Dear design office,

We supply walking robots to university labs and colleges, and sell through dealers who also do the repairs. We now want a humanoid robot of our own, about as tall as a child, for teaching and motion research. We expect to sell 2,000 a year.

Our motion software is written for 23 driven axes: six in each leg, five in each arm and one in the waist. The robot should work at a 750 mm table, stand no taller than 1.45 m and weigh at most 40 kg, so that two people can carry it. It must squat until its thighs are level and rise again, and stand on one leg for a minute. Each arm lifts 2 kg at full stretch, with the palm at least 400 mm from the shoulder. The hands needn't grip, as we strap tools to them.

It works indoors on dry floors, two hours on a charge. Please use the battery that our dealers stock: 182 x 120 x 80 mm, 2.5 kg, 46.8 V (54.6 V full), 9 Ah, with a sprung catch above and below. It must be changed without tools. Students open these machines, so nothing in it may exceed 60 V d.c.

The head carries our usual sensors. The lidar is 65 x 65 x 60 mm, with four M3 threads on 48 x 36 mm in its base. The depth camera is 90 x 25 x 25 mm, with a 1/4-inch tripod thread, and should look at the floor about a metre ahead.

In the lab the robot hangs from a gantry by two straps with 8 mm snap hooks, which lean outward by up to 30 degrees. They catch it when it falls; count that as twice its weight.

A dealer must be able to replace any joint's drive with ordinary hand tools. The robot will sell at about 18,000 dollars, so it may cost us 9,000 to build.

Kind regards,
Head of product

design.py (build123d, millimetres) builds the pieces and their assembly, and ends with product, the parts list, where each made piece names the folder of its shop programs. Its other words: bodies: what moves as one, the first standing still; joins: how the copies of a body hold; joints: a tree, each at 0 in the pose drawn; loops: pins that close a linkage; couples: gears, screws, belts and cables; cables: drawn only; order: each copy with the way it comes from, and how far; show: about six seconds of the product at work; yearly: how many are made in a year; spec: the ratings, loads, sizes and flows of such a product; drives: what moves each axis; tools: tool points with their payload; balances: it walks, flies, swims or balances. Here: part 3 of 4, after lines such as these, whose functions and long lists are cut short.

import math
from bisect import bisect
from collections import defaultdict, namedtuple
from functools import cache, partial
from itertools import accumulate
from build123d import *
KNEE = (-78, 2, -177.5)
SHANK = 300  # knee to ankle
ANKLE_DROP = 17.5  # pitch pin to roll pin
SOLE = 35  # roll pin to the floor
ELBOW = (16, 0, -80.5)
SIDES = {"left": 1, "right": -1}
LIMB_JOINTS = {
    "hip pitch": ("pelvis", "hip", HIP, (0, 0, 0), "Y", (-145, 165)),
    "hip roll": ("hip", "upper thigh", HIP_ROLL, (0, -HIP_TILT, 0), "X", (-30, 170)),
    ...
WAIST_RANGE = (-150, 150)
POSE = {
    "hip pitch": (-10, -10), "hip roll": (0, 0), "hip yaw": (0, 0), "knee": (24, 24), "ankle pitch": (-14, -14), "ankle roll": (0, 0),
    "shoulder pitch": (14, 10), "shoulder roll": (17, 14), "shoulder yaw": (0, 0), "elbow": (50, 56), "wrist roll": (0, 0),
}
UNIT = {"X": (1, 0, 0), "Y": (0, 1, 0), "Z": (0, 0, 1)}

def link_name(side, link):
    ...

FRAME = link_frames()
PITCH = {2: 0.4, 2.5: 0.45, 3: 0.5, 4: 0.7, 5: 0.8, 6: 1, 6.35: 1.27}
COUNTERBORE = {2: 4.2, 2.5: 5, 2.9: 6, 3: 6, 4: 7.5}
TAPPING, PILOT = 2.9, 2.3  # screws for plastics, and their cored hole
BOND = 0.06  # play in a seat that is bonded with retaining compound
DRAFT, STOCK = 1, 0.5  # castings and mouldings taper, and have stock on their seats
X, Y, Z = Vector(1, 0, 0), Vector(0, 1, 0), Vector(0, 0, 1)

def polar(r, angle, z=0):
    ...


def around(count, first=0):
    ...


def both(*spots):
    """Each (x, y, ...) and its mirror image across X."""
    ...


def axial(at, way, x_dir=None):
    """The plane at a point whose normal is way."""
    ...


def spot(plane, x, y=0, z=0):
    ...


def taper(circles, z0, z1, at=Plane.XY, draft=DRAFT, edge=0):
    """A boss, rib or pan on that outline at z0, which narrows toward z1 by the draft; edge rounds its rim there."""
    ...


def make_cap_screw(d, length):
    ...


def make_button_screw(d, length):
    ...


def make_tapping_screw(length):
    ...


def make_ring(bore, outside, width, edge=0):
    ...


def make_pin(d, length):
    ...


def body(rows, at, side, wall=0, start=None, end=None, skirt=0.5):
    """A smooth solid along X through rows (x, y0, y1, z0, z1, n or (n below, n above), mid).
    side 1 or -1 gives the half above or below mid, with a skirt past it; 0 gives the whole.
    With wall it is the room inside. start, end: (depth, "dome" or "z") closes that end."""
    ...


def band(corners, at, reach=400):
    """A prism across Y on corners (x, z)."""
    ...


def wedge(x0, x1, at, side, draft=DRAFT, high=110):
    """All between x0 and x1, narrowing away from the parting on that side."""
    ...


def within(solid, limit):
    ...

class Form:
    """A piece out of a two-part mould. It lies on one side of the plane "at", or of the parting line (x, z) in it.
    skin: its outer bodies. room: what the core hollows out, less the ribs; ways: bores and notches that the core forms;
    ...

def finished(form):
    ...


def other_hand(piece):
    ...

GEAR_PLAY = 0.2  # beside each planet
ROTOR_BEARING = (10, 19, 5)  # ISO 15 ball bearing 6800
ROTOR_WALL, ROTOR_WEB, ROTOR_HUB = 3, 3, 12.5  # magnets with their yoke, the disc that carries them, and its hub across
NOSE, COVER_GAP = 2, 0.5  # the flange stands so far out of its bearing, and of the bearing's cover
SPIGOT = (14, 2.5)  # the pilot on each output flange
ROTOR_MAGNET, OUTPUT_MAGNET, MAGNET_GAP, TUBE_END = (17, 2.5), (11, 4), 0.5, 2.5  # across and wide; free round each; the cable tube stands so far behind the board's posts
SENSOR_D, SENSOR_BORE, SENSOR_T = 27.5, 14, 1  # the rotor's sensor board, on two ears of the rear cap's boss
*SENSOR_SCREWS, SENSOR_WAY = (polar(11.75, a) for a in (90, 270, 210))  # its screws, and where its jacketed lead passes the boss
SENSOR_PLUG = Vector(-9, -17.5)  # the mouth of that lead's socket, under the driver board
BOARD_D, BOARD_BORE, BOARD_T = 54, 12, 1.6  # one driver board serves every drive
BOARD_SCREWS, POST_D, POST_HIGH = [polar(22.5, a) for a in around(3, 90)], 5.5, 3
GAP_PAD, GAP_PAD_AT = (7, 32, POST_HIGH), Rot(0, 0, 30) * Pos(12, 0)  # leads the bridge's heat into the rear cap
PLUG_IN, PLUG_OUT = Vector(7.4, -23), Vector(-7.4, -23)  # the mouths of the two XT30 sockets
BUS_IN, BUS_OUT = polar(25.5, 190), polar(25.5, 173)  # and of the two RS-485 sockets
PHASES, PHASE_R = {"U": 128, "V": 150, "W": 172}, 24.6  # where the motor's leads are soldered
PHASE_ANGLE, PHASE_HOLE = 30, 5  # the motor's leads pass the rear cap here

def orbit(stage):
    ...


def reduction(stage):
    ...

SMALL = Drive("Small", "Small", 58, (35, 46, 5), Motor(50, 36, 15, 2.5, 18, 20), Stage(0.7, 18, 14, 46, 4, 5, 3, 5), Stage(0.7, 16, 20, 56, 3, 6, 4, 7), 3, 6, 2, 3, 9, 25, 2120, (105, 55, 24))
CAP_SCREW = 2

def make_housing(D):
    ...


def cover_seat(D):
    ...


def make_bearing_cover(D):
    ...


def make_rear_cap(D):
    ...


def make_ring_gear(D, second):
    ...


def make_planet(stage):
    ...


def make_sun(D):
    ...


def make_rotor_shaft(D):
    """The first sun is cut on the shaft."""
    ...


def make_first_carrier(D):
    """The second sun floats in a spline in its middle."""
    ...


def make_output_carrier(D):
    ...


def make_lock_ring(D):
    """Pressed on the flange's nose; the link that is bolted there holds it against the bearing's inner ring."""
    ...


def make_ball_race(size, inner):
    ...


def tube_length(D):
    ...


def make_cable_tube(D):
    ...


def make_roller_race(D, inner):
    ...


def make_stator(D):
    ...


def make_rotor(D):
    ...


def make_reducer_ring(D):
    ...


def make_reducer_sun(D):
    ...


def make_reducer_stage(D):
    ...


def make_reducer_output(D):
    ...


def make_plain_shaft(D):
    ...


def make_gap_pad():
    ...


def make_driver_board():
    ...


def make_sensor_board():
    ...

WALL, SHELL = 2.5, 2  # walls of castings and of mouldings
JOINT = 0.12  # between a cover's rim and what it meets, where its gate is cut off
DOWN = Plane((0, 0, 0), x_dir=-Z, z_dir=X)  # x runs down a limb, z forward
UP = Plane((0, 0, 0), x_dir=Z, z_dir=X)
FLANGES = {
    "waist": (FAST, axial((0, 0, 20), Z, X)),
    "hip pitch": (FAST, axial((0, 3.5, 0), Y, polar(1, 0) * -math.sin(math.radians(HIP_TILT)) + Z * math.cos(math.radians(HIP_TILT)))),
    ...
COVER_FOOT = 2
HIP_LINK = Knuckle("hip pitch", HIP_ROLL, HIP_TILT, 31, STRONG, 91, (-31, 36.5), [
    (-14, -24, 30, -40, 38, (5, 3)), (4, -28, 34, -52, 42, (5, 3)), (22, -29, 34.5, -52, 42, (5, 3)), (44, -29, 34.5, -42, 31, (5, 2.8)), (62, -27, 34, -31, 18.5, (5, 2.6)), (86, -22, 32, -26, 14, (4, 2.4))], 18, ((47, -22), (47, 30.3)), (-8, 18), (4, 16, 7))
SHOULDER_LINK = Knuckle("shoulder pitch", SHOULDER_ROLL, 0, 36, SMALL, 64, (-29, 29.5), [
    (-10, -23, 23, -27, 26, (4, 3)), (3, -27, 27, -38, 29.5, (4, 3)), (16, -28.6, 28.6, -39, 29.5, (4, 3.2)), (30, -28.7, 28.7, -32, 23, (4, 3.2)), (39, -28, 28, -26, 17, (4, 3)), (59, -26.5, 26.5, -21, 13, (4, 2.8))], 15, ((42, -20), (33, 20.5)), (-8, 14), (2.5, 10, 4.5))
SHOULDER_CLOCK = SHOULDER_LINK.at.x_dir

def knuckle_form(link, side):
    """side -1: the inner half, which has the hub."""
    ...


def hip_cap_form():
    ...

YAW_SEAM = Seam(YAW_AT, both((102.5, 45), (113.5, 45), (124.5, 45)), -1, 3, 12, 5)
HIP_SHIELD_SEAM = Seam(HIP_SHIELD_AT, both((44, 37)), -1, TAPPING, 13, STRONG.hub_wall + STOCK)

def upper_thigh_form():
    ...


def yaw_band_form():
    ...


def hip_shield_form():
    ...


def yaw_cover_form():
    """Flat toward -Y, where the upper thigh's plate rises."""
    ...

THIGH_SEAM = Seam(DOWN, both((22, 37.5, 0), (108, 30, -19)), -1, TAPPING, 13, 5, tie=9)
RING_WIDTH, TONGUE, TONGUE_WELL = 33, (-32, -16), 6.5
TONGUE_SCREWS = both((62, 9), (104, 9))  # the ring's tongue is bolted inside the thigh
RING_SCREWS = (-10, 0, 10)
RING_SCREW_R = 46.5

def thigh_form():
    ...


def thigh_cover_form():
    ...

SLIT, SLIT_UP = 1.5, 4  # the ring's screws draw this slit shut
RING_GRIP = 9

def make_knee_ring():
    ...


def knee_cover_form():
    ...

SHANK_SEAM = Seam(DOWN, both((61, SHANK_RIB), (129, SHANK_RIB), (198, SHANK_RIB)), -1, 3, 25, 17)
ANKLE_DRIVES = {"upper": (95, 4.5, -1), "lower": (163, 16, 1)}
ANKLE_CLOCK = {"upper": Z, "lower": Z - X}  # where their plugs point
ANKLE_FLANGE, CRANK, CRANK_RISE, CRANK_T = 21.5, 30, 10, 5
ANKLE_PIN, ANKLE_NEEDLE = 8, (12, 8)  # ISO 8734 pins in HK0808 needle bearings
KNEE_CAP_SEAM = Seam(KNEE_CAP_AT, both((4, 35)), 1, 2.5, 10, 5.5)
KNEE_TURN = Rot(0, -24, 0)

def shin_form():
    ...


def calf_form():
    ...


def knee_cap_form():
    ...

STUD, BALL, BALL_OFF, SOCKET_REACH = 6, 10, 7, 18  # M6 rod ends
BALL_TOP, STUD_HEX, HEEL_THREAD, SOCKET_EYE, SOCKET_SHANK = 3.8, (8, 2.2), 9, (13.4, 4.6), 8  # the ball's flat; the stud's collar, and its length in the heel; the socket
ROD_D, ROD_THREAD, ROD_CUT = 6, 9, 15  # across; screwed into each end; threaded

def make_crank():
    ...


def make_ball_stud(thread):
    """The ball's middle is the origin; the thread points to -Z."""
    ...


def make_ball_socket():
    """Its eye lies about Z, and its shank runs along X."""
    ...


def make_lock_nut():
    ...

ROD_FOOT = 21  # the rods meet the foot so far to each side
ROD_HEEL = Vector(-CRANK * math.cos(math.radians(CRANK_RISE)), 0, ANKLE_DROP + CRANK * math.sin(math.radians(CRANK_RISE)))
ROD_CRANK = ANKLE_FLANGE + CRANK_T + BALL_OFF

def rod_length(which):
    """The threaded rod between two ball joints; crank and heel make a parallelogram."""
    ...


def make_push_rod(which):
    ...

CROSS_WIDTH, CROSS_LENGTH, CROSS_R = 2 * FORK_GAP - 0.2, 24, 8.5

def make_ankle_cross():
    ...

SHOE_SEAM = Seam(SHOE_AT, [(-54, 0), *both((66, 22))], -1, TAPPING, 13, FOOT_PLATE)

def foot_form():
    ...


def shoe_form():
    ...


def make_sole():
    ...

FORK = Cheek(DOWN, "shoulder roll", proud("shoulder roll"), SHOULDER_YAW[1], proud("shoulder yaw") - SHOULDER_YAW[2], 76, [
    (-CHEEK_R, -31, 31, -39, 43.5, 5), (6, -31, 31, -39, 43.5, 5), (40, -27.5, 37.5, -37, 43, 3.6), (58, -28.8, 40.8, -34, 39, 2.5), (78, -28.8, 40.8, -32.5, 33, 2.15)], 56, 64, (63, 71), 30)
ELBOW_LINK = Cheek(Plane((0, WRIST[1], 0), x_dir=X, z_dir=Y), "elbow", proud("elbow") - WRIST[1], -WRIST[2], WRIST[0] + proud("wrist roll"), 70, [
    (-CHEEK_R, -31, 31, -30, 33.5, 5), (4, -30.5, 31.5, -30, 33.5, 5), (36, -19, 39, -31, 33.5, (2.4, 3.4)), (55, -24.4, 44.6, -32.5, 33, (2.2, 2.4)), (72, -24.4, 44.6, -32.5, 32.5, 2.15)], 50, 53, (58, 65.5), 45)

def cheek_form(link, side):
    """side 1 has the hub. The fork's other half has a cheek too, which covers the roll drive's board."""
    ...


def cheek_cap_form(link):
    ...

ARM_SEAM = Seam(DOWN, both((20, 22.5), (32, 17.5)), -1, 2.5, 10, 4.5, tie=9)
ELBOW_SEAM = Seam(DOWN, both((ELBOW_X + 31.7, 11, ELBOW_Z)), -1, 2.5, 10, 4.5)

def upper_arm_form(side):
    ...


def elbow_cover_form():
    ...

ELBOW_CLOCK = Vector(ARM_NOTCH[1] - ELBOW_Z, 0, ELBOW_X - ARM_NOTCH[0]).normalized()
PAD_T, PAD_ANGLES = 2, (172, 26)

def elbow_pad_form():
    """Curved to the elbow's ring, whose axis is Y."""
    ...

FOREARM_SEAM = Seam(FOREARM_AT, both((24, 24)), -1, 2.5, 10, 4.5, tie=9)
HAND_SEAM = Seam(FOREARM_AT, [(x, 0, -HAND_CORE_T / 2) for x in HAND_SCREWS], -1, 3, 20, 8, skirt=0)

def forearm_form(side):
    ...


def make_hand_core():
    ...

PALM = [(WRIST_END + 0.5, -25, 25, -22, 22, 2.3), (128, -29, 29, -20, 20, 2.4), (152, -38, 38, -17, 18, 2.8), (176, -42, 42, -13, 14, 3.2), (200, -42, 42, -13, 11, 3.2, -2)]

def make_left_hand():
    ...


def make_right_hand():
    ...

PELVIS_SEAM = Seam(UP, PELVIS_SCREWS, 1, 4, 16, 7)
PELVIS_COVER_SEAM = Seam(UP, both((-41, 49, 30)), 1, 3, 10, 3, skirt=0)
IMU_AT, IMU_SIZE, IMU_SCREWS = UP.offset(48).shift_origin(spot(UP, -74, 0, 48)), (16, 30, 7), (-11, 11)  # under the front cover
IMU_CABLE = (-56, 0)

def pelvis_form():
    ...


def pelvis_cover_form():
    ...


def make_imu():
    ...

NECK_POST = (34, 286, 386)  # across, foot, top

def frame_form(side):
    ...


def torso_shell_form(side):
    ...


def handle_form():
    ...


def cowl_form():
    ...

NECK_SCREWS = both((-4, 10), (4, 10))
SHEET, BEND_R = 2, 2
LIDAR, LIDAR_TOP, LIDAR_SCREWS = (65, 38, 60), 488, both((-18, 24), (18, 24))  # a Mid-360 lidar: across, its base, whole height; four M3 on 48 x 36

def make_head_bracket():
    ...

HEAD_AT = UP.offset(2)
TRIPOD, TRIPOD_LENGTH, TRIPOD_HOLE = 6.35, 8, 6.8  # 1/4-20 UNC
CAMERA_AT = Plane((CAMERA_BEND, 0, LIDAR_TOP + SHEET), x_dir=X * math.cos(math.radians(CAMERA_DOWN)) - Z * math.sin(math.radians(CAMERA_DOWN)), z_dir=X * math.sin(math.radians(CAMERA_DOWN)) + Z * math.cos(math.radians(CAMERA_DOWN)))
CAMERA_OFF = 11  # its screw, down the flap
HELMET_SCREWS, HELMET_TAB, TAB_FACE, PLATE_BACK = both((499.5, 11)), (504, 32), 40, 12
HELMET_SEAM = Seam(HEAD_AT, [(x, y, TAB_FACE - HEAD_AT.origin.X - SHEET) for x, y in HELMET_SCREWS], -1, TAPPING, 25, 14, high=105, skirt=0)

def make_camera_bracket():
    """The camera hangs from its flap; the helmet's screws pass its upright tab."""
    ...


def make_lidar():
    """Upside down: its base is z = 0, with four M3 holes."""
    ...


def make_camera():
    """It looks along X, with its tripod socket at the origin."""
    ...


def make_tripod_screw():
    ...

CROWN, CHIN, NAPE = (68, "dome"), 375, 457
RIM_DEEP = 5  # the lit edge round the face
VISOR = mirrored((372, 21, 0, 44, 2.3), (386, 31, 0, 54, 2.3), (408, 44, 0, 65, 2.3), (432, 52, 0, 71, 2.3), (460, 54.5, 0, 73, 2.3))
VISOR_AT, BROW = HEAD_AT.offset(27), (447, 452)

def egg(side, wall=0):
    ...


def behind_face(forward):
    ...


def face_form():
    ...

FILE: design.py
@cache
def helmet_form():
    at = HEAD_AT
    form = Form(at, -1, [within(egg(-1), wedge(NAPE, 540, at, -1))], [within(egg(-1, SHELL), wedge(NAPE + SHELL, 540, at, -1))], gap=JOINT)
    form.ways.append(taper(both((NAPE - 2, 37, 1.5), (NAPE + 5, 37, 1.5)), 2, -LIDAR[0] / 2 - at.origin.X - 1, at))
    form.reach += [taper([(x, y, COUNTERBORE[TAPPING] / 2 + 1.2)], z, -0.4, at, -DRAFT) for x, y, z in HELMET_SEAM.spots]
    return form.screw_heads(HELMET_SEAM, cored=True)


PLUG_FOOT, PLUG_HIGH, PLUG_SLANT, PLUG_CLOCK = -47.3, 8, 48, 21  # rubber plugs close the helmet's screw wells

@cache
def helmet_plug_form():
    drop = 6 * math.tan(math.radians(PLUG_SLANT))
    cap = lambda r, foot, high: within(taper([(0, 0, r)], foot, 2 * PLUG_HIGH), band([(-6, -3), (6, -3), (6, high - drop), (-6, high + drop)], Plane.XY))
    return Form(Plane.XY, 1, [cap(4.5, -0.5, PLUG_HIGH)], [cap(2.8, -1, PLUG_HIGH - 2.5)])


@cache
def visor_form():
    """Its foot is glued in the chin; the lidar looks through it, and the camera over it."""
    foot = CHIN + SHELL + 0.05
    return Form(VISOR_AT, 1, [within(body(VISOR, HEAD_AT, 1), wedge(foot, BROW[0], HEAD_AT, 1))], [within(body(VISOR, HEAD_AT, 1, SHELL), wedge(foot + SHELL, 470, HEAD_AT, 1))])


@cache
def brow_light_form():
    lean = 110 * math.tan(math.radians(DRAFT))
    strip = band([(BROW[0] + 0.05, 0), (BROW[1] + 1, 0), (BROW[1] + 1 - 2 * lean, 110), (BROW[0] + 0.05 - lean, 110)], HEAD_AT)
    return Form(VISOR_AT, 1, [within(body(VISOR, HEAD_AT, 1), strip)], [body(VISOR, HEAD_AT, 1, SHELL + 0.5)])


LAMP, LAMP_Y = (2, 6, 5), 47  # one at each end of the brow light


def make_lamp():
    with BuildPart() as lamp:
        Box(*LAMP, align=(Align.MAX, Align.CENTER, Align.CENTER))
    return lamp.part


@cache
def light_rim_form():
    """A light guide that is glued on the edge of the face's opening."""
    return Form(HEAD_AT, 1, [within(egg(1, -0.3), behind_face(RIM_DEEP))], [egg(1, SHELL + 0.5)], ways=[behind_face(JOINT)])


# ---------------------------------------------------------------- Castings and mouldings, as they are finished
def make_hip_cap():
    return finished(hip_cap_form())


def make_upper_thigh():
    return finished(upper_thigh_form())


def make_yaw_band():
    return finished(yaw_band_form())


def make_hip_shield():
    return finished(hip_shield_form())


def make_yaw_cover():
    return finished(yaw_cover_form())


def make_thigh():
    return finished(thigh_form())


def make_thigh_cover():
    return finished(thigh_cover_form())


def make_knee_cover():
    return finished(knee_cover_form())


def make_calf():
    return finished(calf_form())


def make_knee_cap():
    return finished(knee_cap_form())


def make_foot():
    return finished(foot_form())


def make_shoe():
    return finished(shoe_form())


def make_elbow_cover():
    return finished(elbow_cover_form())


def make_elbow_pad():
    return finished(elbow_pad_form())


def make_pelvis_cover():
    return finished(pelvis_cover_form())


def make_handle():
    return finished(handle_form())


def make_cowl():
    return finished(cowl_form())


def make_face_shell():
    return finished(face_form())


def make_helmet():
    return finished(helmet_form())


def make_helmet_plug():
    return finished(helmet_plug_form())


def make_visor():
    return finished(visor_form())


def make_brow_light():
    return finished(brow_light_form())


def make_light_rim():
    return finished(light_rim_form())


def make_pelvis_half():
    return finished(pelvis_form())


def make_front_upper_arm():
    return finished(upper_arm_form(1))


def make_rear_upper_arm():
    return finished(upper_arm_form(-1))


def make_outer_forearm():
    return finished(forearm_form(1))


def make_inner_forearm():
    return finished(forearm_form(-1))


def make_front_frame():
    return finished(frame_form(1))


def make_rear_frame():
    return finished(frame_form(-1))


def make_chest_shell():
    return finished(torso_shell_form(1))


def make_back_shell():
    return finished(torso_shell_form(-1))


@cache
def make_left_inner_hip_link():
    return finished(knuckle_form(HIP_LINK, -1))


def make_right_inner_hip_link():
    return other_hand(make_left_inner_hip_link())


@cache
def make_left_outer_hip_link():
    return finished(knuckle_form(HIP_LINK, 1))


def make_right_outer_hip_link():
    return other_hand(make_left_outer_hip_link())


@cache
def make_left_shin():
    return finished(shin_form())


def make_right_shin():
    return other_hand(make_left_shin())


@cache
def make_left_inner_shoulder_link():
    return finished(knuckle_form(SHOULDER_LINK, -1))


def make_right_inner_shoulder_link():
    return other_hand(make_left_inner_shoulder_link())


@cache
def make_left_outer_shoulder_link():
    return finished(knuckle_form(SHOULDER_LINK, 1))


def make_right_outer_shoulder_link():
    return other_hand(make_left_outer_shoulder_link())


@cache
def make_left_front_shoulder_fork():
    return finished(cheek_form(FORK, 1))


def make_right_front_shoulder_fork():
    return other_hand(make_left_front_shoulder_fork())


@cache
def make_left_rear_shoulder_fork():
    return finished(cheek_form(FORK, -1))


def make_right_rear_shoulder_fork():
    return other_hand(make_left_rear_shoulder_fork())


@cache
def make_left_fork_cap():
    return finished(cheek_cap_form(FORK))


def make_right_fork_cap():
    return other_hand(make_left_fork_cap())


@cache
def make_left_outer_elbow_link():
    return finished(cheek_form(ELBOW_LINK, 1))


def make_right_outer_elbow_link():
    return other_hand(make_left_outer_elbow_link())


@cache
def make_left_inner_elbow_link():
    return finished(cheek_form(ELBOW_LINK, -1))


def make_right_inner_elbow_link():
    return other_hand(make_left_inner_elbow_link())


@cache
def make_left_elbow_cap():
    return finished(cheek_cap_form(ELBOW_LINK))


def make_right_elbow_cap():
    return other_hand(make_left_elbow_cap())


# ---------------------------------------------------------------- Placing pieces
PIECES, MAKERS, PLACES, BODIES = {}, {}, defaultdict(list), defaultdict(list, pelvis=[])
JOINS, JOINTS, INNER_JOINTS, COUPLES, DRIVES, LOOPS, CABLES, TOOLS = [], [], [], [], [], [], [], []
GEAR_STEEL, ALLOY_STEEL, STAINLESS = "case-hardening steel 16MnCr5", "alloy steel 42CrMo4", "stainless steel 304"
BAR_ALLOY, DIE_ALLOY, SHEET_ALLOY = "aluminium 6061-T6", "aluminium A380", "aluminium 5052-H32"
SILVER, BLACK = "#c9cbcd paint", "#1b1c1e paint"
# material and finish
SILVER_CASTING, BLACK_CASTING, BARE_CASTING = (DIE_ALLOY, SILVER), (DIE_ALLOY, BLACK), (DIE_ALLOY, "aluminium")
SILVER_SHELL, BLACK_SHELL, RUBBER = ("PC-ABS", SILVER), ("PC-ABS", "#1b1c1e plastic"), ("rubber", "black rubber")
ANODISED, GEAR, STEEL = (BAR_ALLOY, "black anodised aluminium"), (GEAR_STEEL, "steel"), (ALLOY_STEEL, "steel")
LIGHT_GUIDE, BLACK_SHEET = ("PC", "#35b4ff plastic"), ("structural steel S355", BLACK)
HERE = Location()


def made(name, maker, stuff, **more):
    PIECES[name], MAKERS[name] = {"folder": name.lower().replace(" ", "_"), "material": stuff[0], "finish": stuff[1], **more}, maker
    return name


def bought(name, maker, sold_as, **more):
    PIECES[name], MAKERS[name] = {"bought": sold_as, **more}, maker
    return name


def cap_screw(d, length):
    return bought(f"Screw M{d}x{length}", partial(make_cap_screw, d, length), f"ISO4762 M{d}x{length}", finish="blackened steel")


def button_screw(d, length):
    return bought(f"Button screw M{d}x{length}", partial(make_button_screw, d, length), f"ISO7380 M{d}x{length}", finish="blackened steel")


def tapping_screw(length):
    return bought(f"Tapping screw {TAPPING}x{length}", partial(make_tapping_screw, length), f"TAPPING {TAPPING}x{length}", finish="blackened steel")


def thread(d, at, way, length, male=False):
    return {"male": male, "d": d, "pitch": PITCH[d], "from": list(Vector(at)), "to": list(Vector(at) + way * length)}


def copies(piece):
    shape = MAKERS[piece]()
    return [place * shape for place in PLACES[piece]]


class Mount:
    """A frame on a body, to put pieces on. With hand -1, all that is given for the left side is mirrored across its XZ plane."""

    def __init__(self, body, frame, hand=1):
        self.body, self.frame, self.hand = body, frame, hand

    def flip(self, v):
        v = Vector(v)
        return Vector(v.X, self.hand * v.Y, v.Z)

    def at(self, place):
        plane = place if isinstance(place, Plane) else Plane(place)
        return self.frame * Plane(self.flip(plane.origin), x_dir=self.flip(plane.x_dir), z_dir=self.flip(plane.z_dir)).location

    def moved(self, place=HERE, body=None):
        return Mount(body or self.body, self.at(place), self.hand)

    def turned_over(self, turn):
        """For pieces that are symmetric across another of their planes than XZ: on the right they are turned round."""
        return Mount(self.body, self.frame * (turn if self.hand < 0 else HERE))

    def point(self, p=(0, 0, 0)):
        return [round(v, 4) for v in (self.frame * Pos(self.flip(p))).position]

    def way(self, v):
        return [round(u, 6) for u in (self.frame * Pos(self.flip(v))).position - self.frame.position]

    def along(self, *points):
        return [[self.body, self.point(p)] for p in points]

    def put(self, piece, place=HERE):
        PLACES[piece].append(self.at(place))
        BODIES[self.body].append(copy := f"{piece}-{len(PLACES[piece])}")
        return copy

    def step(self, what, way, travel=30):
        return {"put": [what] if isinstance(what, str) else list(what), "from": self.way(way), "travel": travel}

    def fit(self, piece, way, travel=30, place=HERE):
        return self.step(self.put(piece, place), way, travel)

    def screws(self, piece, seats, way, travel=30):
        return self.step([self.put(piece, axial(seat, way)) for seat in seats], way, travel)

    def seam(self, seam):
        piece = tapping_screw(seam.length) if seam.d == TAPPING else cap_screw(seam.d, seam.length)
        return self.screws(piece, seam.seats(), seam.at.z_dir * seam.head, seam.length + 15)

    def handed(self, name, makers, stuff):
        left = self.hand > 0
        return made(f"{'Left' if left else 'Right'} {name}", makers[not left], stuff)


def on_link(name, side="left"):
    return Mount(link_name(side, name), FRAME[link_name(side, name)], SIDES[side])


def lay(copy):
    return {"put": [copy]}


def group(name, steps):
    return {"group": name, "steps": steps}


def hinge(name, on, moves, at, axis, **more):
    return {"name": name, "type": "hinge", "on": on, "moves": moves, "at": at, "axis": axis, **more}


def cable(d, *stretches, colour="black"):
    """Through the points of each stretch; at each it heads from the one before toward the one after."""
    points = sum(stretches, [])
    ways = [Vector(b[1]) - Vector(a[1]) for a, b in zip(points[:1] + points[:-1], points[1:] + points[-1:])]
    CABLES.append({"d": d, "finish": f"{colour} rubber", "through": [[*p, [round(v, 3) for v in way.normalized()]] for p, way in zip(points, ways)]})


def pair(d, on, apart, *points):
    """A red and a black lead side by side."""
    for s, colour in ((1, "red"), (-1, "black")):
        cable(d, on.along(*(Vector(p) + apart * (s * 0.55 * d) for p in points)), colour=colour)


def join(kind, *pairs):
    JOINS.extend([a, b, kind] for a, b in pairs)


# ---------------------------------------------------------------- A drive, put together
def planet_stage(name, stage, piece, carrier, drive, axis, z, start, pin_z, pin_length, ring):
    """Pins, needle cages and planets on a carrier, in mesh with a sun whose first tooth points along X."""
    pin = bought(f"Planet pin {stage.pin}x{pin_length}", partial(make_pin, stage.pin, pin_length), f"hardened dowel pin ISO 8734 {stage.pin}x{pin_length}", finish="steel", material="bearing steel 100Cr6")
    size = f"K{stage.pin}x{stage.needle}x{stage.width}"
    cage = bought(f"Needle cage {size}", partial(make_ring, stage.pin + 0.02, stage.needle - 0.02, stage.width), f"needle roller bearing cage {size}", finish="steel")
    pins, cages, planets = [], [], []
    for k, a in enumerate(around(stage.planets, start), 1):
        planet = carrier.moved(Pos(polar(orbit(stage), a, z)), f"{name} planet {k}")
        pins.append(carrier.put(pin, Pos(polar(orbit(stage), a, pin_z))))
        cages.append(planet.put(cage))
        planets.append(planet.put(piece, Rot(0, 0, a + 180 + (180 + a * stage.sun) / stage.planet)))
        INNER_JOINTS.append(hinge(planet.body, carrier.body, planet.body, planet.point(Z * stage.width / 2), axis))
        COUPLES.append({"follows": planet.body, "drive": drive, "ratio": -stage.ring / stage.planet, "between": [planets[-1], ring], "planet": True})
    return pins, cages, planets


class Cartridge:
    """One drive between two links. case: its frame on the link that carries it; output: its flange on the link that it turns."""

    def __init__(self, joint, D, case, output, axis, cover_screws=()):
        self.joint, self.D, self.case, self.output, self.name = joint, D, case, output, f"@{joint} drive"
        S, spin, slow = D.size, output.moved(body=f"{joint} rotor"), output.moved(body=f"{joint} carrier")
        behind = lambda what, far=45: case.step(what, -Z, far)
        self.housing = case.put(made(f"{S} drive housing", partial(make_housing, D), ANODISED))
        cap = case.put(made(f"{S} rear cap", partial(make_rear_cap, D), ANODISED))
        motor = f"frameless motor {D.stator.d}x{D.stator.stack}, bore {D.stator.bore}, {D.stator.slots} slots, {D.stator.poles} poles, 48 V with thermistor"
        stator = case.put(bought(f"{S} stator", partial(make_stator, D), motor, finish="copper", grams=D.grams[0]))
        rotor = spin.put(bought(f"{S} rotor", partial(make_rotor, D), motor, finish="steel", grams=D.grams[1]))
        self.motor = [stator, rotor]
        shaft = spin.put(made(f"{S} rotor shaft", partial(make_rotor_shaft if D.geared else make_plain_shaft, D), GEAR if D.geared else STEEL))
        front, rear = (
            [on.put(bought(f"Bearing 6800 {ring} ring", partial(make_ball_race, ROTOR_BEARING, on is spin), "BEARING 6800"), Pos(0, 0, z)) for ring, on in (("inner", spin), ("outer", case))]
            for z in (D.z_front_bearing, D.z_rear_bearing))
        magnet = lambda name, bore, size, poles, grams: bought(name, partial(make_ring, bore + BOND, *size), f"encoder ring magnet {size[0]}x{bore}x{size[1]}, {poles}", finish="nickel", grams=grams)
        fast_magnet = spin.put(magnet("Rotor encoder magnet", ROTOR_HUB, ROTOR_MAGNET, "N35SH, 10 poles on its rim", 2), Pos(0, 0, D.z_magnet))
        slow_magnet = output.put(magnet(f"{S} output encoder magnet", D.tube, OUTPUT_MAGNET, "N42SH, 2 poles across", 1.9), Pos(0, 0, SPIGOT[1] - tube_length(D)))
        tube = output.put(made(f"{S} cable tube", partial(make_cable_tube, D), (STAINLESS, "stainless steel")), Pos(0, 0, SPIGOT[1] - tube_length(D)))
        sold = "crossed roller bearing {}x{}x{}, sealed".format(*D.bearing)
        races = [on.put(bought(f"{S} roller bearing {ring} ring", partial(make_roller_race, D, on is output), sold, finish="steel", grams=D.grams[2] / 2)) for ring, on in (("inner", output), ("outer", case))]
        lock = output.put(made(f"{S} lock ring", partial(make_lock_ring, D), ANODISED), Pos(0, 0, -NOSE))
        INNER_JOINTS.append(hinge(spin.body, case.body, spin.body, case.point(Z * D.z_motor), axis))
        INNER_JOINTS.append(hinge(slow.body, case.body, slow.body, case.point(Z * D.z_first), axis))
        steps = [lay(self.housing), behind(stator), group(spin.body, [lay(shaft), behind(front), behind(rotor), behind(fast_magnet)]), behind("@" + spin.body)]
        # The sensor board shuts the rear bearing in, so both go into the cap first; the cap is then pushed home by the bearing's inner ring
        sensor = case.fit(made("Rotor sensor board", make_sensor_board, ("FR4", "green")), Z, place=Pos(0, 0, D.z_sensor))
        steps.append(group(f"{joint} cap", [lay(cap), case.step(rear, Z), sensor, case.screws(cap_screw(2, 6), [p + Z * (D.z_sensor + SENSOR_T) for p in SENSOR_SCREWS], Z)]))
        steps += [behind(f"@{joint} cap"), case.screws(cap_screw(CAP_SCREW, 6), [p + Z * D.z_back for p in D.cap_screws], -Z)]
        steps += (self.gears if D.geared else self.reducer)(spin, slow, shaft, races, lock, axis)
        steps += [behind(tube, 75), behind(slow_magnet), case.fit(made(f"{S} bearing cover", partial(make_bearing_cover, D), ANODISED), Z)]
        steps.append(case.screws(cap_screw(D.case_screw, 4 + 2 * D.case_screw), [p + Z * cover_seat(D) for p in D.cover_screws], Z))
        pad = case.put(bought("Thermal pad", make_gap_pad, "silicone gap pad {}x{}x{}, 6 W/mK, self-adhesive".format(*GAP_PAD), finish="grey rubber", material="silicone"), Pos(0, 0, D.z_board) * GAP_PAD_AT)
        steps.append(behind(pad, 10))
        steps.append(case.fit(made("Driver board", make_driver_board, ("FR4", "green")), -Z, place=Pos(0, 0, D.z_board) * Rot(0, 180, 0)))
        self.cover_seats = [p + Z * (D.z_board - BOARD_T - COVER_FOOT) for p in cover_screws]
        steps.append(case.screws(cap_screw(2, 6), [p + Z * (D.z_board - BOARD_T) for p in BOARD_SCREWS if p not in cover_screws], -Z))
        join("press", (rotor, shaft), (front[0], shaft), (rear[0], shaft), (front[1], self.housing), (rear[1], cap), (races[0], self.carrier), (lock, self.carrier))
        join("glue", (stator, self.housing), (fast_magnet, rotor), (slow_magnet, tube), (tube, self.carrier), (pad, cap))
        onward = [polar(r, PHASE_ANGLE, D.z_board + POST_HIGH / 2) for r in (BOARD_D / 2, PHASE_R)] if D.groove else [D.phase_way + Z * z for z in (D.z_back, D.z_board)]
        cable(2.5, case.along(D.phase_way + Z * (D.z_motor - D.head_reach), *onward))
        under = [Vector(x, y, D.z_board + z) for x, y, z in ((-12.5, -8, 1.6), (-14, -12, 1.6), (-12.5, -16.5, 1.3))]
        cable(1.2, case.along(*(SENSOR_WAY + Z * z for z in (D.z_sensor, D.z_cap, D.z_back)), *under, SENSOR_PLUG + Z * (D.z_board + 1)))
        self.build = group(self.name[1:], steps)

    def gears(self, spin, slow, shaft, races, lock, axis):
        """Two planetary stages; the second carrier is the flange."""
        D, case, output = self.D, self.case, self.output
        ahead, behind = lambda what, far=30: case.step(what, Z, far), lambda what: case.step(what, -Z, 45)
        rings = [
            output.moved(body=case.body).put(made(name, partial(make_ring_gear, D, stage is D.second), STEEL), Rot(0, 0, 180 / stage.ring * (stage.planet % 2 == 0)))
            for name, stage in ((f"{D.size} first ring gear", D.first), (f"{D.gearing} second ring gear", D.second))]
        plate = slow.put(made(f"{D.gearing} first carrier", partial(make_first_carrier, D), STEEL))
        sun = slow.put(made(f"{D.gearing} sun gear", partial(make_sun, D), GEAR), Pos(0, 0, D.z_first))
        self.carrier = output.put(made(f"{D.size} output carrier", partial(make_output_carrier, D), STEEL))
        wheel = made(f"{D.gearing} second planet", partial(make_planet, D.second), GEAR)
        pins2, cages2, planets2 = planet_stage(f"{self.joint} second", D.second, wheel, output, self.joint, axis, D.z_plate + GEAR_PLAY, 180, D.z_plate + GEAR_PLAY, D.pin2_length, rings[1])
        COUPLES.append({"follows": slow.body, "drive": self.joint, "ratio": reduction(D.second), "between": [sun, planets2[0]], "planet": True})
        wheel = made(f"{D.size} first planet", partial(make_planet, D.first), GEAR)
        pins1, cages1, planets1 = planet_stage(f"{self.joint} first", D.first, wheel, slow, slow.body, axis, D.z_wall + GEAR_PLAY, 0, D.z_wall + 4 * GEAR_PLAY, D.pin1_length, rings[0])
        COUPLES.append({"follows": spin.body, "drive": slow.body, "ratio": reduction(D.first), "between": [shaft, planets1[0]], "planet": True})
        join("press", *((ring, self.housing) for ring in rings), *((pin, plate) for pin in pins1), *((pin, self.carrier) for pin in pins2))
        return [
            *map(ahead, rings), ahead(planets1), ahead(cages1), group(slow.body, [lay(plate), ahead(sun), behind(pins1)]), ahead("@" + slow.body), ahead(planets2), ahead(cages2),
            group(f"{self.joint} output", [lay(self.carrier), ahead(races), ahead(lock), behind(pins2)]), ahead(f"@{self.joint} output")]

    def reducer(self, spin, slow, shaft, races, lock, axis):
        """A bought two-stage planetary set; its second carrier is the flange. The set has no bearing of its own, so that carrier lifts out:
        bearing and lock ring are pressed on it first, on an anvil that bears between its planets."""
        D, case = self.D, self.case
        sold = f"two-stage planetary reducer {reduction(D.first) * reduction(D.second):.3g}:1, {D.peak} N m, hollow"
        threads = [thread(D.flange_screw, p, -Z, -D.z_carrier) for p in D.bolts]
        parts = (("ring", make_reducer_ring, case, {}), ("sun", make_reducer_sun, spin, {}), ("first stage", make_reducer_stage, slow, {}), ("output", make_reducer_output, self.output, {"threads": threads}))
        ring, sun, stage, self.carrier = [on.put(bought(f"{D.gearing} reducer {name}", partial(maker, D), sold, finish="steel", material=ALLOY_STEEL, **more)) for name, maker, on, more in parts]
        COUPLES.append({"follows": slow.body, "drive": self.joint, "ratio": reduction(D.second), "between": [stage, self.carrier], "unit": True})
        COUPLES.append({"follows": spin.body, "drive": slow.body, "ratio": reduction(D.first), "between": [sun, stage], "unit": True})
        join("glue", (ring, self.housing), (sun, shaft))  # retaining compound
        return [
            case.step([ring, sun, stage], Z, 35),
            group(f"{self.joint} output", [lay(self.carrier), case.step(races, Z), case.step(lock, Z)]), case.step(f"@{self.joint} output", Z)]

    def mount(self, hub, cable_d=None, wall=None):
        """The next link, the screws that hold it on the flange, and in its pilot bore a grommet that grips the cable, so that the twist stays in the tube."""
        D = self.D
        steps = [hub, self.output.screws(button_screw(D.flange_screw, D.bolt_length), [p + Z * (wall or D.hub_wall) for p in D.bolts], Z, D.bolt_length + 4)]
        if cable_d:
            grip = bought(f"Cable grommet {cable_d}", partial(make_ring, cable_d, SPIGOT[0] + 0.4, 2, 0.4), f"split rubber grommet {cable_d}x{SPIGOT[0]}x2", finish="black rubber", material="rubber EPDM")
            steps.append(self.output.fit(grip, Z, 5, Pos(0, 0, SPIGOT[1])))
            join("press", (steps[-1]["put"][0], hub["put"][0]))
        return steps

    def cover(self, piece):
        return [self.case.fit(piece, -Z, 25), self.case.screws(cap_screw(2, 8), self.cover_seats, -Z)]

    def clamp(self, *steps):
        join("clamp", *((step["put"][0], self.housing) for step in steps))
        return steps

    def lead(self, plug):
        """A cable's end at one of the board's supply sockets; its bus pair goes on to the RS-485 socket."""
        top, (bus, high, angles) = Z * (self.D.z_board - BOARD_T), (BUS_IN, 1.4, (272, 245, 222, 202)) if plug == PLUG_IN else (BUS_OUT, 2.8, (240, 215, 190))
        cable(1.2, self.case.along(top + plug - Z * 3, *(top + polar(BOARD_D / 2, a, -high) for a in angles), top + bus - Z * 1.5))
        return self.case.along(top + plug - Z * 3)

    def hollow(self):
        D = self.D
        return self.output.along(Z * D.z_tube, Z * (D.z_tube + 8), Z * -6, Z * SPIGOT[1], Z * D.hub_wall)

    def loop(self):
        return self.case.along(*(Vector(x, y, self.D.z_board - z) for x, y, z in ((0, -17, 5.6), (0, -7, 6), (0, -1, 5.2))))

    def through(self):
        """From a socket through the hollow shaft into the next link, with a loop behind the tube to take up the twist."""
        return self.lead(PLUG_OUT) + self.loop() + self.hollow()


def drive(joint, side="left", clock=-Z, cover_screws=()):
    """Adds a joint with its drive. clock: where the drive's -Y points, in the frame of the link that carries it."""
    D, flange = FLANGES[joint]
    if joint == "waist":
        name, on, moves, zero, axis, limits = joint, on_link("pelvis"), on_link("torso"), HERE, Z, WAIST_RANGE
    else:
        on, moves, offset, tilt, axis, limits = LIMB_JOINTS[joint]
        name, on, moves, zero, axis = f"{side} {joint}", on_link(on, side), on_link(moves, side), Pos(offset) * Rot(*tilt), Vector(UNIT[axis])
        limits = [limit - POSE[joint][side == "right"] for limit in limits]
    axis = [v * moves.hand for v in moves.way(axis)]
    JOINTS.append(hinge(name, on.body, moves.body, moves.point(), axis, range=list(limits)))
    face = Plane(zero * flange.location)
    case = on.moved(Plane(face.origin, x_dir=face.z_dir.cross(clock), z_dir=face.z_dir)).turned_over(Rot(0, 0, 180))
    cartridge = Cartridge(name, D, case, Mount(moves.body, moves.at(flange)), axis, cover_screws)
    DRIVES.append({"joint": name, "by": cartridge.motor, "rated": D.rated, "peak": D.peak, "speed": D.speed})
    return cartridge


# ---------------------------------------------------------------- Legs
LEG_CABLE, ARM_CABLE, WAIST_CABLE = 4, 3.5, 5.5


def knuckle(mount, shape, before, after, name, inner, outer, stuff):
    """The two halves of a hip or shoulder link, between two drives."""
    roll = mount.moved(shape.place)
    halves = roll.fit(mount.handed(f"inner {name}", inner, stuff), shape.flange.z_dir), roll.fit(mount.handed(f"outer {name}", outer, stuff), shape.at.z_dir, 60)
    after.clamp(*halves)
    return [*before.mount(halves[0], LEG_CABLE if shape is HIP_LINK else ARM_CABLE), after.build, roll.step(after.name, shape.at.z_dir, 90), halves[1], roll.seam(shape.top), roll.seam(shape.ears)]


def crank_angle(centre, reach, heel, length):
    """How far above the backward line a crank stands when its rod reaches the heel."""
    low, high = -70, 80
    for _ in range(50):
        a = (low + high) / 2
        ball = centre + Vector(-CRANK * math.cos(math.radians(a)), reach, CRANK * math.sin(math.radians(a)))
        low, high = (a, high) if (ball - heel).length < length else (low, a)
    return a, ball


def ankle_drive(side, which, joint, other):
    """A drive in the calf, its crank, and the rod from there to the heel."""
    shank, foot, (down, forward, out), name = on_link("shank", side), on_link("foot", side), ANKLE_DRIVES[which], f"{side} {which} crank"
    on_foot = ROD_HEEL + Y * out * ROD_FOOT
    heel = shank.flip((shank.frame.inverse() * Pos(*foot.point(on_foot))).position)
    centre, span = Vector(forward, 0, -down), rod_length(which) + 2 * (SOCKET_REACH - ROD_THREAD)
    rise, ball = crank_angle(centre, out * ROD_CRANK, heel, span)
    flange = axial(centre + Y * out * ANKLE_FLANGE, Y * out, Z * math.sin(math.radians(rise)) - X * math.cos(math.radians(rise)))
    crank, axis = Mount(name, shank.at(flange)), [v * shank.hand for v in shank.way(Y)]
    case = shank.moved(axial(flange.origin, Y * out, (Y * out).cross(ANKLE_CLOCK[which]))).turned_over(Rot(0, 0, 180))
    INNER_JOINTS.append(hinge(name, shank.body, name, crank.point(), axis))
    cartridge = Cartridge(name, SMALL, case, crank, axis)
    DRIVES.append({"joint": f"{side} {joint}", "with": f"{side} {other}", "by": cartridge.motor, **ANKLE_RATING[joint]})
    along = (heel - ball).normalized()
    ends = [Plane(p, x_dir=along * s, z_dir=(Y - along * along.Y).normalized() * out) for p, s in ((ball, 1), (heel, -1))]
    rod_on = shank.moved(body=f"{side} {which} rod")
    socket = bought("Ball joint socket", make_ball_socket, f"M{STUD} rod end with ball stud", finish="steel", material="steel C45", threads=[thread(ROD_D, X * SOCKET_REACH, -X, ROD_THREAD + 1.5)])
    stud = lambda name, long: bought(name, partial(make_ball_stud, long), f"M{STUD} rod end with ball stud", finish="steel", material="steel C45", threads=[thread(STUD, -Z * BALL_OFF, -Z, long, True)])
    top = [crank.put(stud("Crank ball stud", CRANK_T), Pos(CRANK, 0, CRANK_T + BALL_OFF)), rod_on.put(socket, ends[0])]
    bottom = [foot.put(stud("Heel ball stud", HEEL_THREAD), axial(on_foot, Y * out)), rod_on.put(socket, ends[1])]
    threads = [thread(ROD_D, Z * z, way, ROD_CUT, True) for z, way in ((0, Z), (rod_length(which), -Z))]
    bar = rod_on.put(made(f"{which.capitalize()} push rod", partial(make_push_rod, which), (STAINLESS, "stainless steel"), threads=threads), axial(ball + along * (SOCKET_REACH - ROD_THREAD), along))
    nut = rod_on.fit(bought("Lock nut", make_lock_nut, f"ISO4035 M{ROD_D}", finish="zinc steel"), along, 16, axial(heel - along * SOCKET_REACH, -along, ends[1].z_dir))
    INNER_JOINTS.append({"name": rod_on.body, "type": "ball", "on": name, "moves": rod_on.body, "at": shank.point(ball), "axis": shank.way(along)})
    LOOPS.append({"between": [rod_on.body, foot.body], "type": "ball", "at": shank.point(heel)})
    cartridge.build["steps"] += cartridge.mount(crank.fit(made("Ankle crank", make_crank, STEEL), Z), LEG_CABLE * (which == "upper"), CRANK_T)
    return cartridge, [group(rod_on.body, [lay(bar), nut, shank.step(top, -along), shank.step(bottom, along)]), shank.step("@" + rod_on.body, Y * out, 20)]


# Both cranks drive both axes: together for pitch, against each other for roll, where the lever is 21 to the crank's 30
ANKLE_RATING = {"ankle pitch": dict(rated=2 * SMALL.rated, peak=2 * SMALL.peak, speed=SMALL.speed), "ankle roll": dict(rated=12, peak=33, speed=SMALL.speed)}


def ankle(side):
    """The cross on its two pins, and the foot."""
    shank, cross, foot = on_link("shank", side), on_link("ankle", side), on_link("foot", side)
    for joint, on, moves in (("ankle pitch", shank, cross), ("ankle roll", cross, foot)):
        *_, axis, limits = LIMB_JOINTS[joint]
        JOINTS.append(hinge(f"{side} {joint}", on.body, moves.body, moves.point(), [v * moves.hand for v in moves.way(UNIT[axis])], range=[limit - POSE[joint][side == "right"] for limit in limits]))
    outside, width = ANKLE_NEEDLE
    cup = bought("Ankle needle bearing", partial(make_ring, ANKLE_PIN + 0.04, outside, width), f"drawn cup needle bearing HK0808, {ANKLE_PIN}x{outside}x{width}", finish="steel")
    pin = lambda length: bought(f"Ankle pin {ANKLE_PIN}x{length}", partial(make_pin, ANKLE_PIN, length), f"hardened dowel pin ISO 8734 {ANKLE_PIN}x{length}", finish="steel", material="bearing steel 100Cr6")
    block = cross.put(made("Ankle cross", make_ankle_cross, (ALLOY_STEEL, "blackened steel")))
    ends = [(way * s * half + Z * z, way * s) for way, half, z in ((Y, CROSS_WIDTH / 2, 0), (X, CROSS_LENGTH / 2, -ANKLE_DROP)) for s in (1, -1)]
    cups = [cross.fit(cup, way, 12, axial(at - way * width, way)) for at, way in ends]
    plate = foot.put(made("Foot", make_foot, BLACK_CASTING))
    roll_pin, pitch_pin = foot.fit(pin(36), X, 40, axial(X * -18, X)), shank.fit(pin(32), Y, 40, axial((0, -16, -SHANK), Y))
    sole = foot.fit(made("Sole", make_sole, RUBBER), -Z, place=Pos(0, 0, -SOLE))
    join("press", *((cup["put"][0], block) for cup in cups), (roll_pin["put"][0], plate))
    join("glue", (sole["put"][0], plate))
    steps = [lay(block), *cups, foot.step(plate, -Z, 45), roll_pin, foot.fit(made("Shoe", make_shoe, BLACK_SHELL), Z, 60), foot.seam(SHOE_SEAM), sole]
    return [group(foot.body, steps), shank.step("@" + foot.body, -Z, 40), pitch_pin]

def leg(side):
    hip, upper, thigh, shank = (on_link(name, side) for name in ("hip", "upper thigh", "thigh", "shank"))
    pitch, roll = drive("hip pitch", side, Z), drive("hip roll", side, cover_screws=BOARD_SCREWS[1:])
    yaw, knee = drive("hip yaw", side, X, BOARD_SCREWS[:1]), drive("knee", side, (X + Z).normalized(), BOARD_SCREWS[1:])
    steps = [pitch.build, lay(pitch.name)]
    steps += knuckle(hip, HIP_LINK, pitch, roll, "hip link", (make_left_inner_hip_link, make_right_inner_hip_link), (make_left_outer_hip_link, make_right_outer_hip_link), BLACK_CASTING)
    steps += roll.cover(made("Hip cap", make_hip_cap, BLACK_SHELL))
    yaw.build["steps"] += yaw.cover(made("Yaw cover", make_yaw_cover, BLACK_SHELL))
    plate, band_half = yaw.clamp(upper.fit(made("Upper thigh", make_upper_thigh, SILVER_CASTING), X, 60), upper.fit(made("Yaw band", make_yaw_band, SILVER_CASTING), -X, 60))
    steps += [*roll.mount(plate, LEG_CABLE), upper.fit(made("Hip shield", make_hip_shield, SILVER_SHELL), X, 45), upper.seam(HIP_SHIELD_SEAM), yaw.build, upper.step(yaw.name, -Z, 75), band_half, upper.seam(YAW_SEAM)]
    steps += yaw.mount(thigh.fit(made("Thigh", make_thigh, SILVER_CASTING), -Z), LEG_CABLE)
    ring = thigh.put(made("Knee ring", make_knee_ring, (BAR_ALLOY, "anodised aluminium")))
    knee.clamp(lay(ring))
    steps += [thigh.step(ring, X, 70), thigh.screws(cap_screw(4, 16), [spot(DOWN, x, y, TONGUE[1] - TONGUE_WELL) for x, y in TONGUE_SCREWS], X)]
    steps += [knee.build, thigh.step(knee.name, Y, 75), thigh.screws(button_screw(4, 16), [(KNEE[0] - RING_SCREW_R, y, KNEE[2] + SLIT_UP + RING_GRIP) for y in RING_SCREWS], Z)]
    steps += [*knee.cover(made("Knee cover", make_knee_cover, BLACK_SHELL)), thigh.fit(made("Thigh cover", make_thigh_cover, SILVER_SHELL), X, 70), thigh.seam(THIGH_SEAM)]
    foot = ankle(side)
    (top, top_rod), (low, low_rod) = ankle_drive(side, "upper", "ankle pitch", "ankle roll"), ankle_drive(side, "lower", "ankle roll", "ankle pitch")
    halves = shank.fit(shank.handed("shin", (make_left_shin, make_right_shin), SILVER_CASTING), Y, 90), shank.fit(made("Calf", make_calf, SILVER_CASTING), -X, 60)
    join("press", (foot[-1]["put"][0], halves[0]["put"][0]))
    cap = shank.moved(KNEE_TURN)
    steps += [*knee.mount(halves[0], LEG_CABLE), cap.turned_over(Rot(0, 0, 180)).fit(made("Knee cap", make_knee_cap, SILVER_SHELL), Y), cap.seam(KNEE_CAP_SEAM)]
    for cartridge in (top, low):
        cartridge.clamp(*halves)
        steps += [cartridge.build, shank.step(cartridge.name, -X, 70)]
    steps += [*foot, *top_rod, *low_rod, halves[1], shank.seam(SHANK_SEAM)]
    return group(f"{side} leg", steps), (pitch, roll, yaw, knee, top, low)


# ---------------------------------------------------------------- Arms
def cheek(mount, shape, before, after, name, hub, other, cap):
    """The two halves of a shoulder fork or elbow link, and the cap over its flange screws."""
    out = shape.at.z_dir
    halves = after.clamp(mount.fit(mount.handed(name[0], hub, SILVER_CASTING), out, 45), mount.fit(mount.handed(name[1], other, SILVER_CASTING), -out, 45))
    return [*before.mount(halves[0], ARM_CABLE), mount.fit(mount.handed(name[2], cap, SILVER_SHELL), out), mount.seam(shape.cap_seam), after.build, mount.step(after.name, -out, 70), halves[1], mount.seam(shape.seam)]


def arm(side):
    shoulder, fork, upper, elbow_link, forearm = (on_link(name, side) for name in ("shoulder", "shoulder fork", "upper arm", "elbow", "forearm"))
    pitch, roll, yaw = drive("shoulder pitch", side), drive("shoulder roll", side, clock=SHOULDER_CLOCK), drive("shoulder yaw", side, X)
    elbow, wrist = drive("elbow", side, ELBOW_CLOCK, BOARD_SCREWS[1:]), drive("wrist roll", side, Y)
    steps = [pitch.build, lay(pitch.name)]
    steps += knuckle(shoulder, SHOULDER_LINK, pitch, roll, "shoulder link", (make_left_inner_shoulder_link, make_right_inner_shoulder_link), (make_left_outer_shoulder_link, make_right_outer_shoulder_link), SILVER_CASTING)
    steps += cheek(fork, FORK, roll, yaw, ("front shoulder fork", "rear shoulder fork", "fork cap"), (make_left_front_shoulder_fork, make_right_front_shoulder_fork), (make_left_rear_shoulder_fork, make_right_rear_shoulder_fork), (make_left_fork_cap, make_right_fork_cap))
    front, rear = elbow.clamp(upper.fit(made("Front upper arm", make_front_upper_arm, SILVER_CASTING), -Z, 35), upper.fit(made("Rear upper arm", make_rear_upper_arm, SILVER_CASTING), -X, 55))
    steps += [*yaw.mount(front, ARM_CABLE), elbow.build, upper.step(elbow.name, -X, 70), rear, upper.seam(ARM_SEAM), upper.seam(ELBOW_SEAM), *elbow.cover(made("Elbow cover", make_elbow_cover, BLACK_SHELL))]
    for angle, half in zip(PAD_ANGLES, (rear, front)):
        way = X * math.cos(math.radians(angle)) - Z * math.sin(math.radians(angle))
        steps.append(upper.fit(made("Elbow pad", make_elbow_pad, RUBBER), way, 12, Plane(ELBOW, x_dir=Y.cross(way), z_dir=way)))
        join("glue", (steps[-1]["put"][0], half["put"][0]))
    steps += cheek(elbow_link, ELBOW_LINK, elbow, wrist, ("outer elbow link", "inner elbow link", "elbow cap"), (make_left_outer_elbow_link, make_right_outer_elbow_link), (make_left_inner_elbow_link, make_right_inner_elbow_link), (make_left_elbow_cap, make_right_elbow_cap))
    tube = forearm.turned_over(Rot(180, 0, 0))
    core, hand = forearm.put(made("Hand core", make_hand_core, (SHEET_ALLOY, "aluminium"))), forearm.put(forearm.handed("hand", (make_left_hand, make_right_hand), RUBBER))
    join("overmould", (hand, core))
    steps += wrist.mount(tube.fit(made("Outer forearm", make_outer_forearm, SILVER_CASTING), X))
    steps += [group(f"{side} hand", [lay(core), {"put": [hand], "in_place": "poured"}]), forearm.step(f"@{side} hand", -Y, 45)]  # the rubber is pressed and cured round its core, not poured
    steps += [tube.fit(made("Inner forearm", make_inner_forearm, SILVER_SHELL), -Y, 40), forearm.seam(FOREARM_SEAM), forearm.seam(HAND_SEAM)]
    TOOLS.append({"on": hand, "at": forearm.point((PALM[2][0], 0, 0)), "payload_kg": 2})
    return group(f"{side} arm", steps), (pitch, roll, yaw, elbow, wrist)


# ---------------------------------------------------------------- Pelvis, torso and head
def imu():
    return bought("IMU", make_imu, "six-axis IMU module 5 to 60 V, RS-485", finish="black plastic", grams=12)


def pelvis(legs, waist):
    front = on_link("pelvis")
    back = front.moved(Rot(0, 0, 180))
    half, cover = made("Pelvis half", make_pelvis_half, BLACK_CASTING), made("Pelvis cover", make_pelvis_cover, SILVER_SHELL)
    halves = lay(front.put(half)), back.fit(half, X, 60)
    steps = [halves[0], waist.build, front.step(waist.name, -X, 60)]
    waist.clamp(*halves)
    for build, drives in legs:
        drives[0].clamp(*halves)
        steps += [build, front.step("@" + build["group"], -X, 70)]
    steps += [halves[1], front.seam(PELVIS_SEAM), back.seam(PELVIS_SEAM), front.fit(imu(), X, place=IMU_AT), front.screws(cap_screw(2, 6), [spot(IMU_AT, 0, y, 2) for y in IMU_SCREWS], X)]
    bush = bought("Cable bush", partial(make_ring, 3, 6.6, 6, 0.4), "rubber cable bush 3x6x6", finish="black rubber", material="rubber EPDM")
    steps.append(front.fit(bush, X, 12, axial(spot(UP, *IMU_CABLE, 40.5), X)))
    join("press", (steps[-1]["put"][0], halves[0]["put"][0]))
    for on in (front, back):
        steps += [on.fit(cover, X, 70), on.seam(PELVIS_COVER_SEAM)]
    return steps


def head_steps(on):
    """Two brackets on the neck post carry lidar and camera; face and helmet close round them."""
    bracket, top = made("Head bracket", make_head_bracket, BLACK_SHEET), LIDAR_TOP + SHEET
    lidar = bought("Lidar", make_lidar, "360 degree lidar 12 V 6.5 W, Ethernet", finish="black plastic", grams=265, threads=[thread(3, (x, y, 0), -Z, 6) for x, y in LIDAR_SCREWS])
    camera = bought("Depth camera", make_camera, "stereo depth camera, USB 5 V 3.5 W", finish="dark grey plastic", grams=72, threads=[thread(TRIPOD, (0, 0, 0), -Z, 7)])
    screw = bought("Tripod screw", make_tripod_screw, "button head screw 1/4-20 UNC x 5/16", finish="blackened steel", material="bolt steel 23MnB4", threads=[thread(TRIPOD, (0, 0, 0), -Z, TRIPOD_LENGTH, True)])
    steps = [on.step([on.put(bracket), on.put(bracket, Rot(0, 0, 180))], Z), on.screws(cap_screw(3, 10), [(x, y, NECK_POST[2] + SHEET) for x, y in NECK_SCREWS], Z)]
    steps += [on.fit(lidar, X, 70, Pos(0, 0, LIDAR_TOP)), on.screws(cap_screw(3, 6), [(x, y, top) for x, y in LIDAR_SCREWS if x < 0], Z)]
    steps += [on.fit(made("Camera bracket", make_camera_bracket, BLACK_SHEET), Z), on.screws(cap_screw(3, 8), [(x, y, top + SHEET) for x, y in LIDAR_SCREWS if x > 0], Z)]
    steps += [on.fit(camera, CAMERA_AT.x_dir, 40, CAMERA_AT.shift_origin(spot(CAMERA_AT, CAMERA_OFF))), on.screws(screw, [spot(CAMERA_AT, CAMERA_OFF, 0, SHEET)], CAMERA_AT.z_dir)]
    face, visor, rim = on.put(made("Face", make_face_shell, BLACK_SHELL)), on.put(made("Visor", make_visor, ("PC", "#0a0c12 plastic"))), on.put(made("Light rim", make_light_rim, LIGHT_GUIDE))
    brow = on.put(made("Brow light", make_brow_light, LIGHT_GUIDE))
    lamp = bought("Face lamp", make_lamp, "blue LED module 5 V 0.3 W with resistor", finish="white plastic", grams=0.1)
    lamps = [on.put(lamp, Pos(VISOR_AT.origin.X - JOINT, y, BROW[0] + 3)) for y in (LAMP_Y, -LAMP_Y)]
    join("glue", (visor, face), (rim, face), (brow, visor), *((copy, brow) for copy in lamps))
    steps += [group("visor", [lay(visor), on.step(brow, Z), on.step(lamps, -X)]), group("face", [lay(face), on.step("@visor", -X, 90), on.step(rim, X)]), on.step("@face", X, 110), on.fit(made("Helmet", make_helmet, BLACK_SHELL), -X, 80), on.seam(HELMET_SEAM)]
    plug, helmet = made("Helmet plug", make_helmet_plug, RUBBER), steps[-2]["put"][0]
    plugs = [on.put(plug, axial((PLUG_FOOT, y, z), -X, Z + Y * math.copysign(math.tan(math.radians(PLUG_CLOCK)), y))) for z, y in HELMET_SCREWS]
    join("press", *((copy, helmet) for copy in plugs))
    steps.append(on.step(plugs, -X, 20))
    return steps
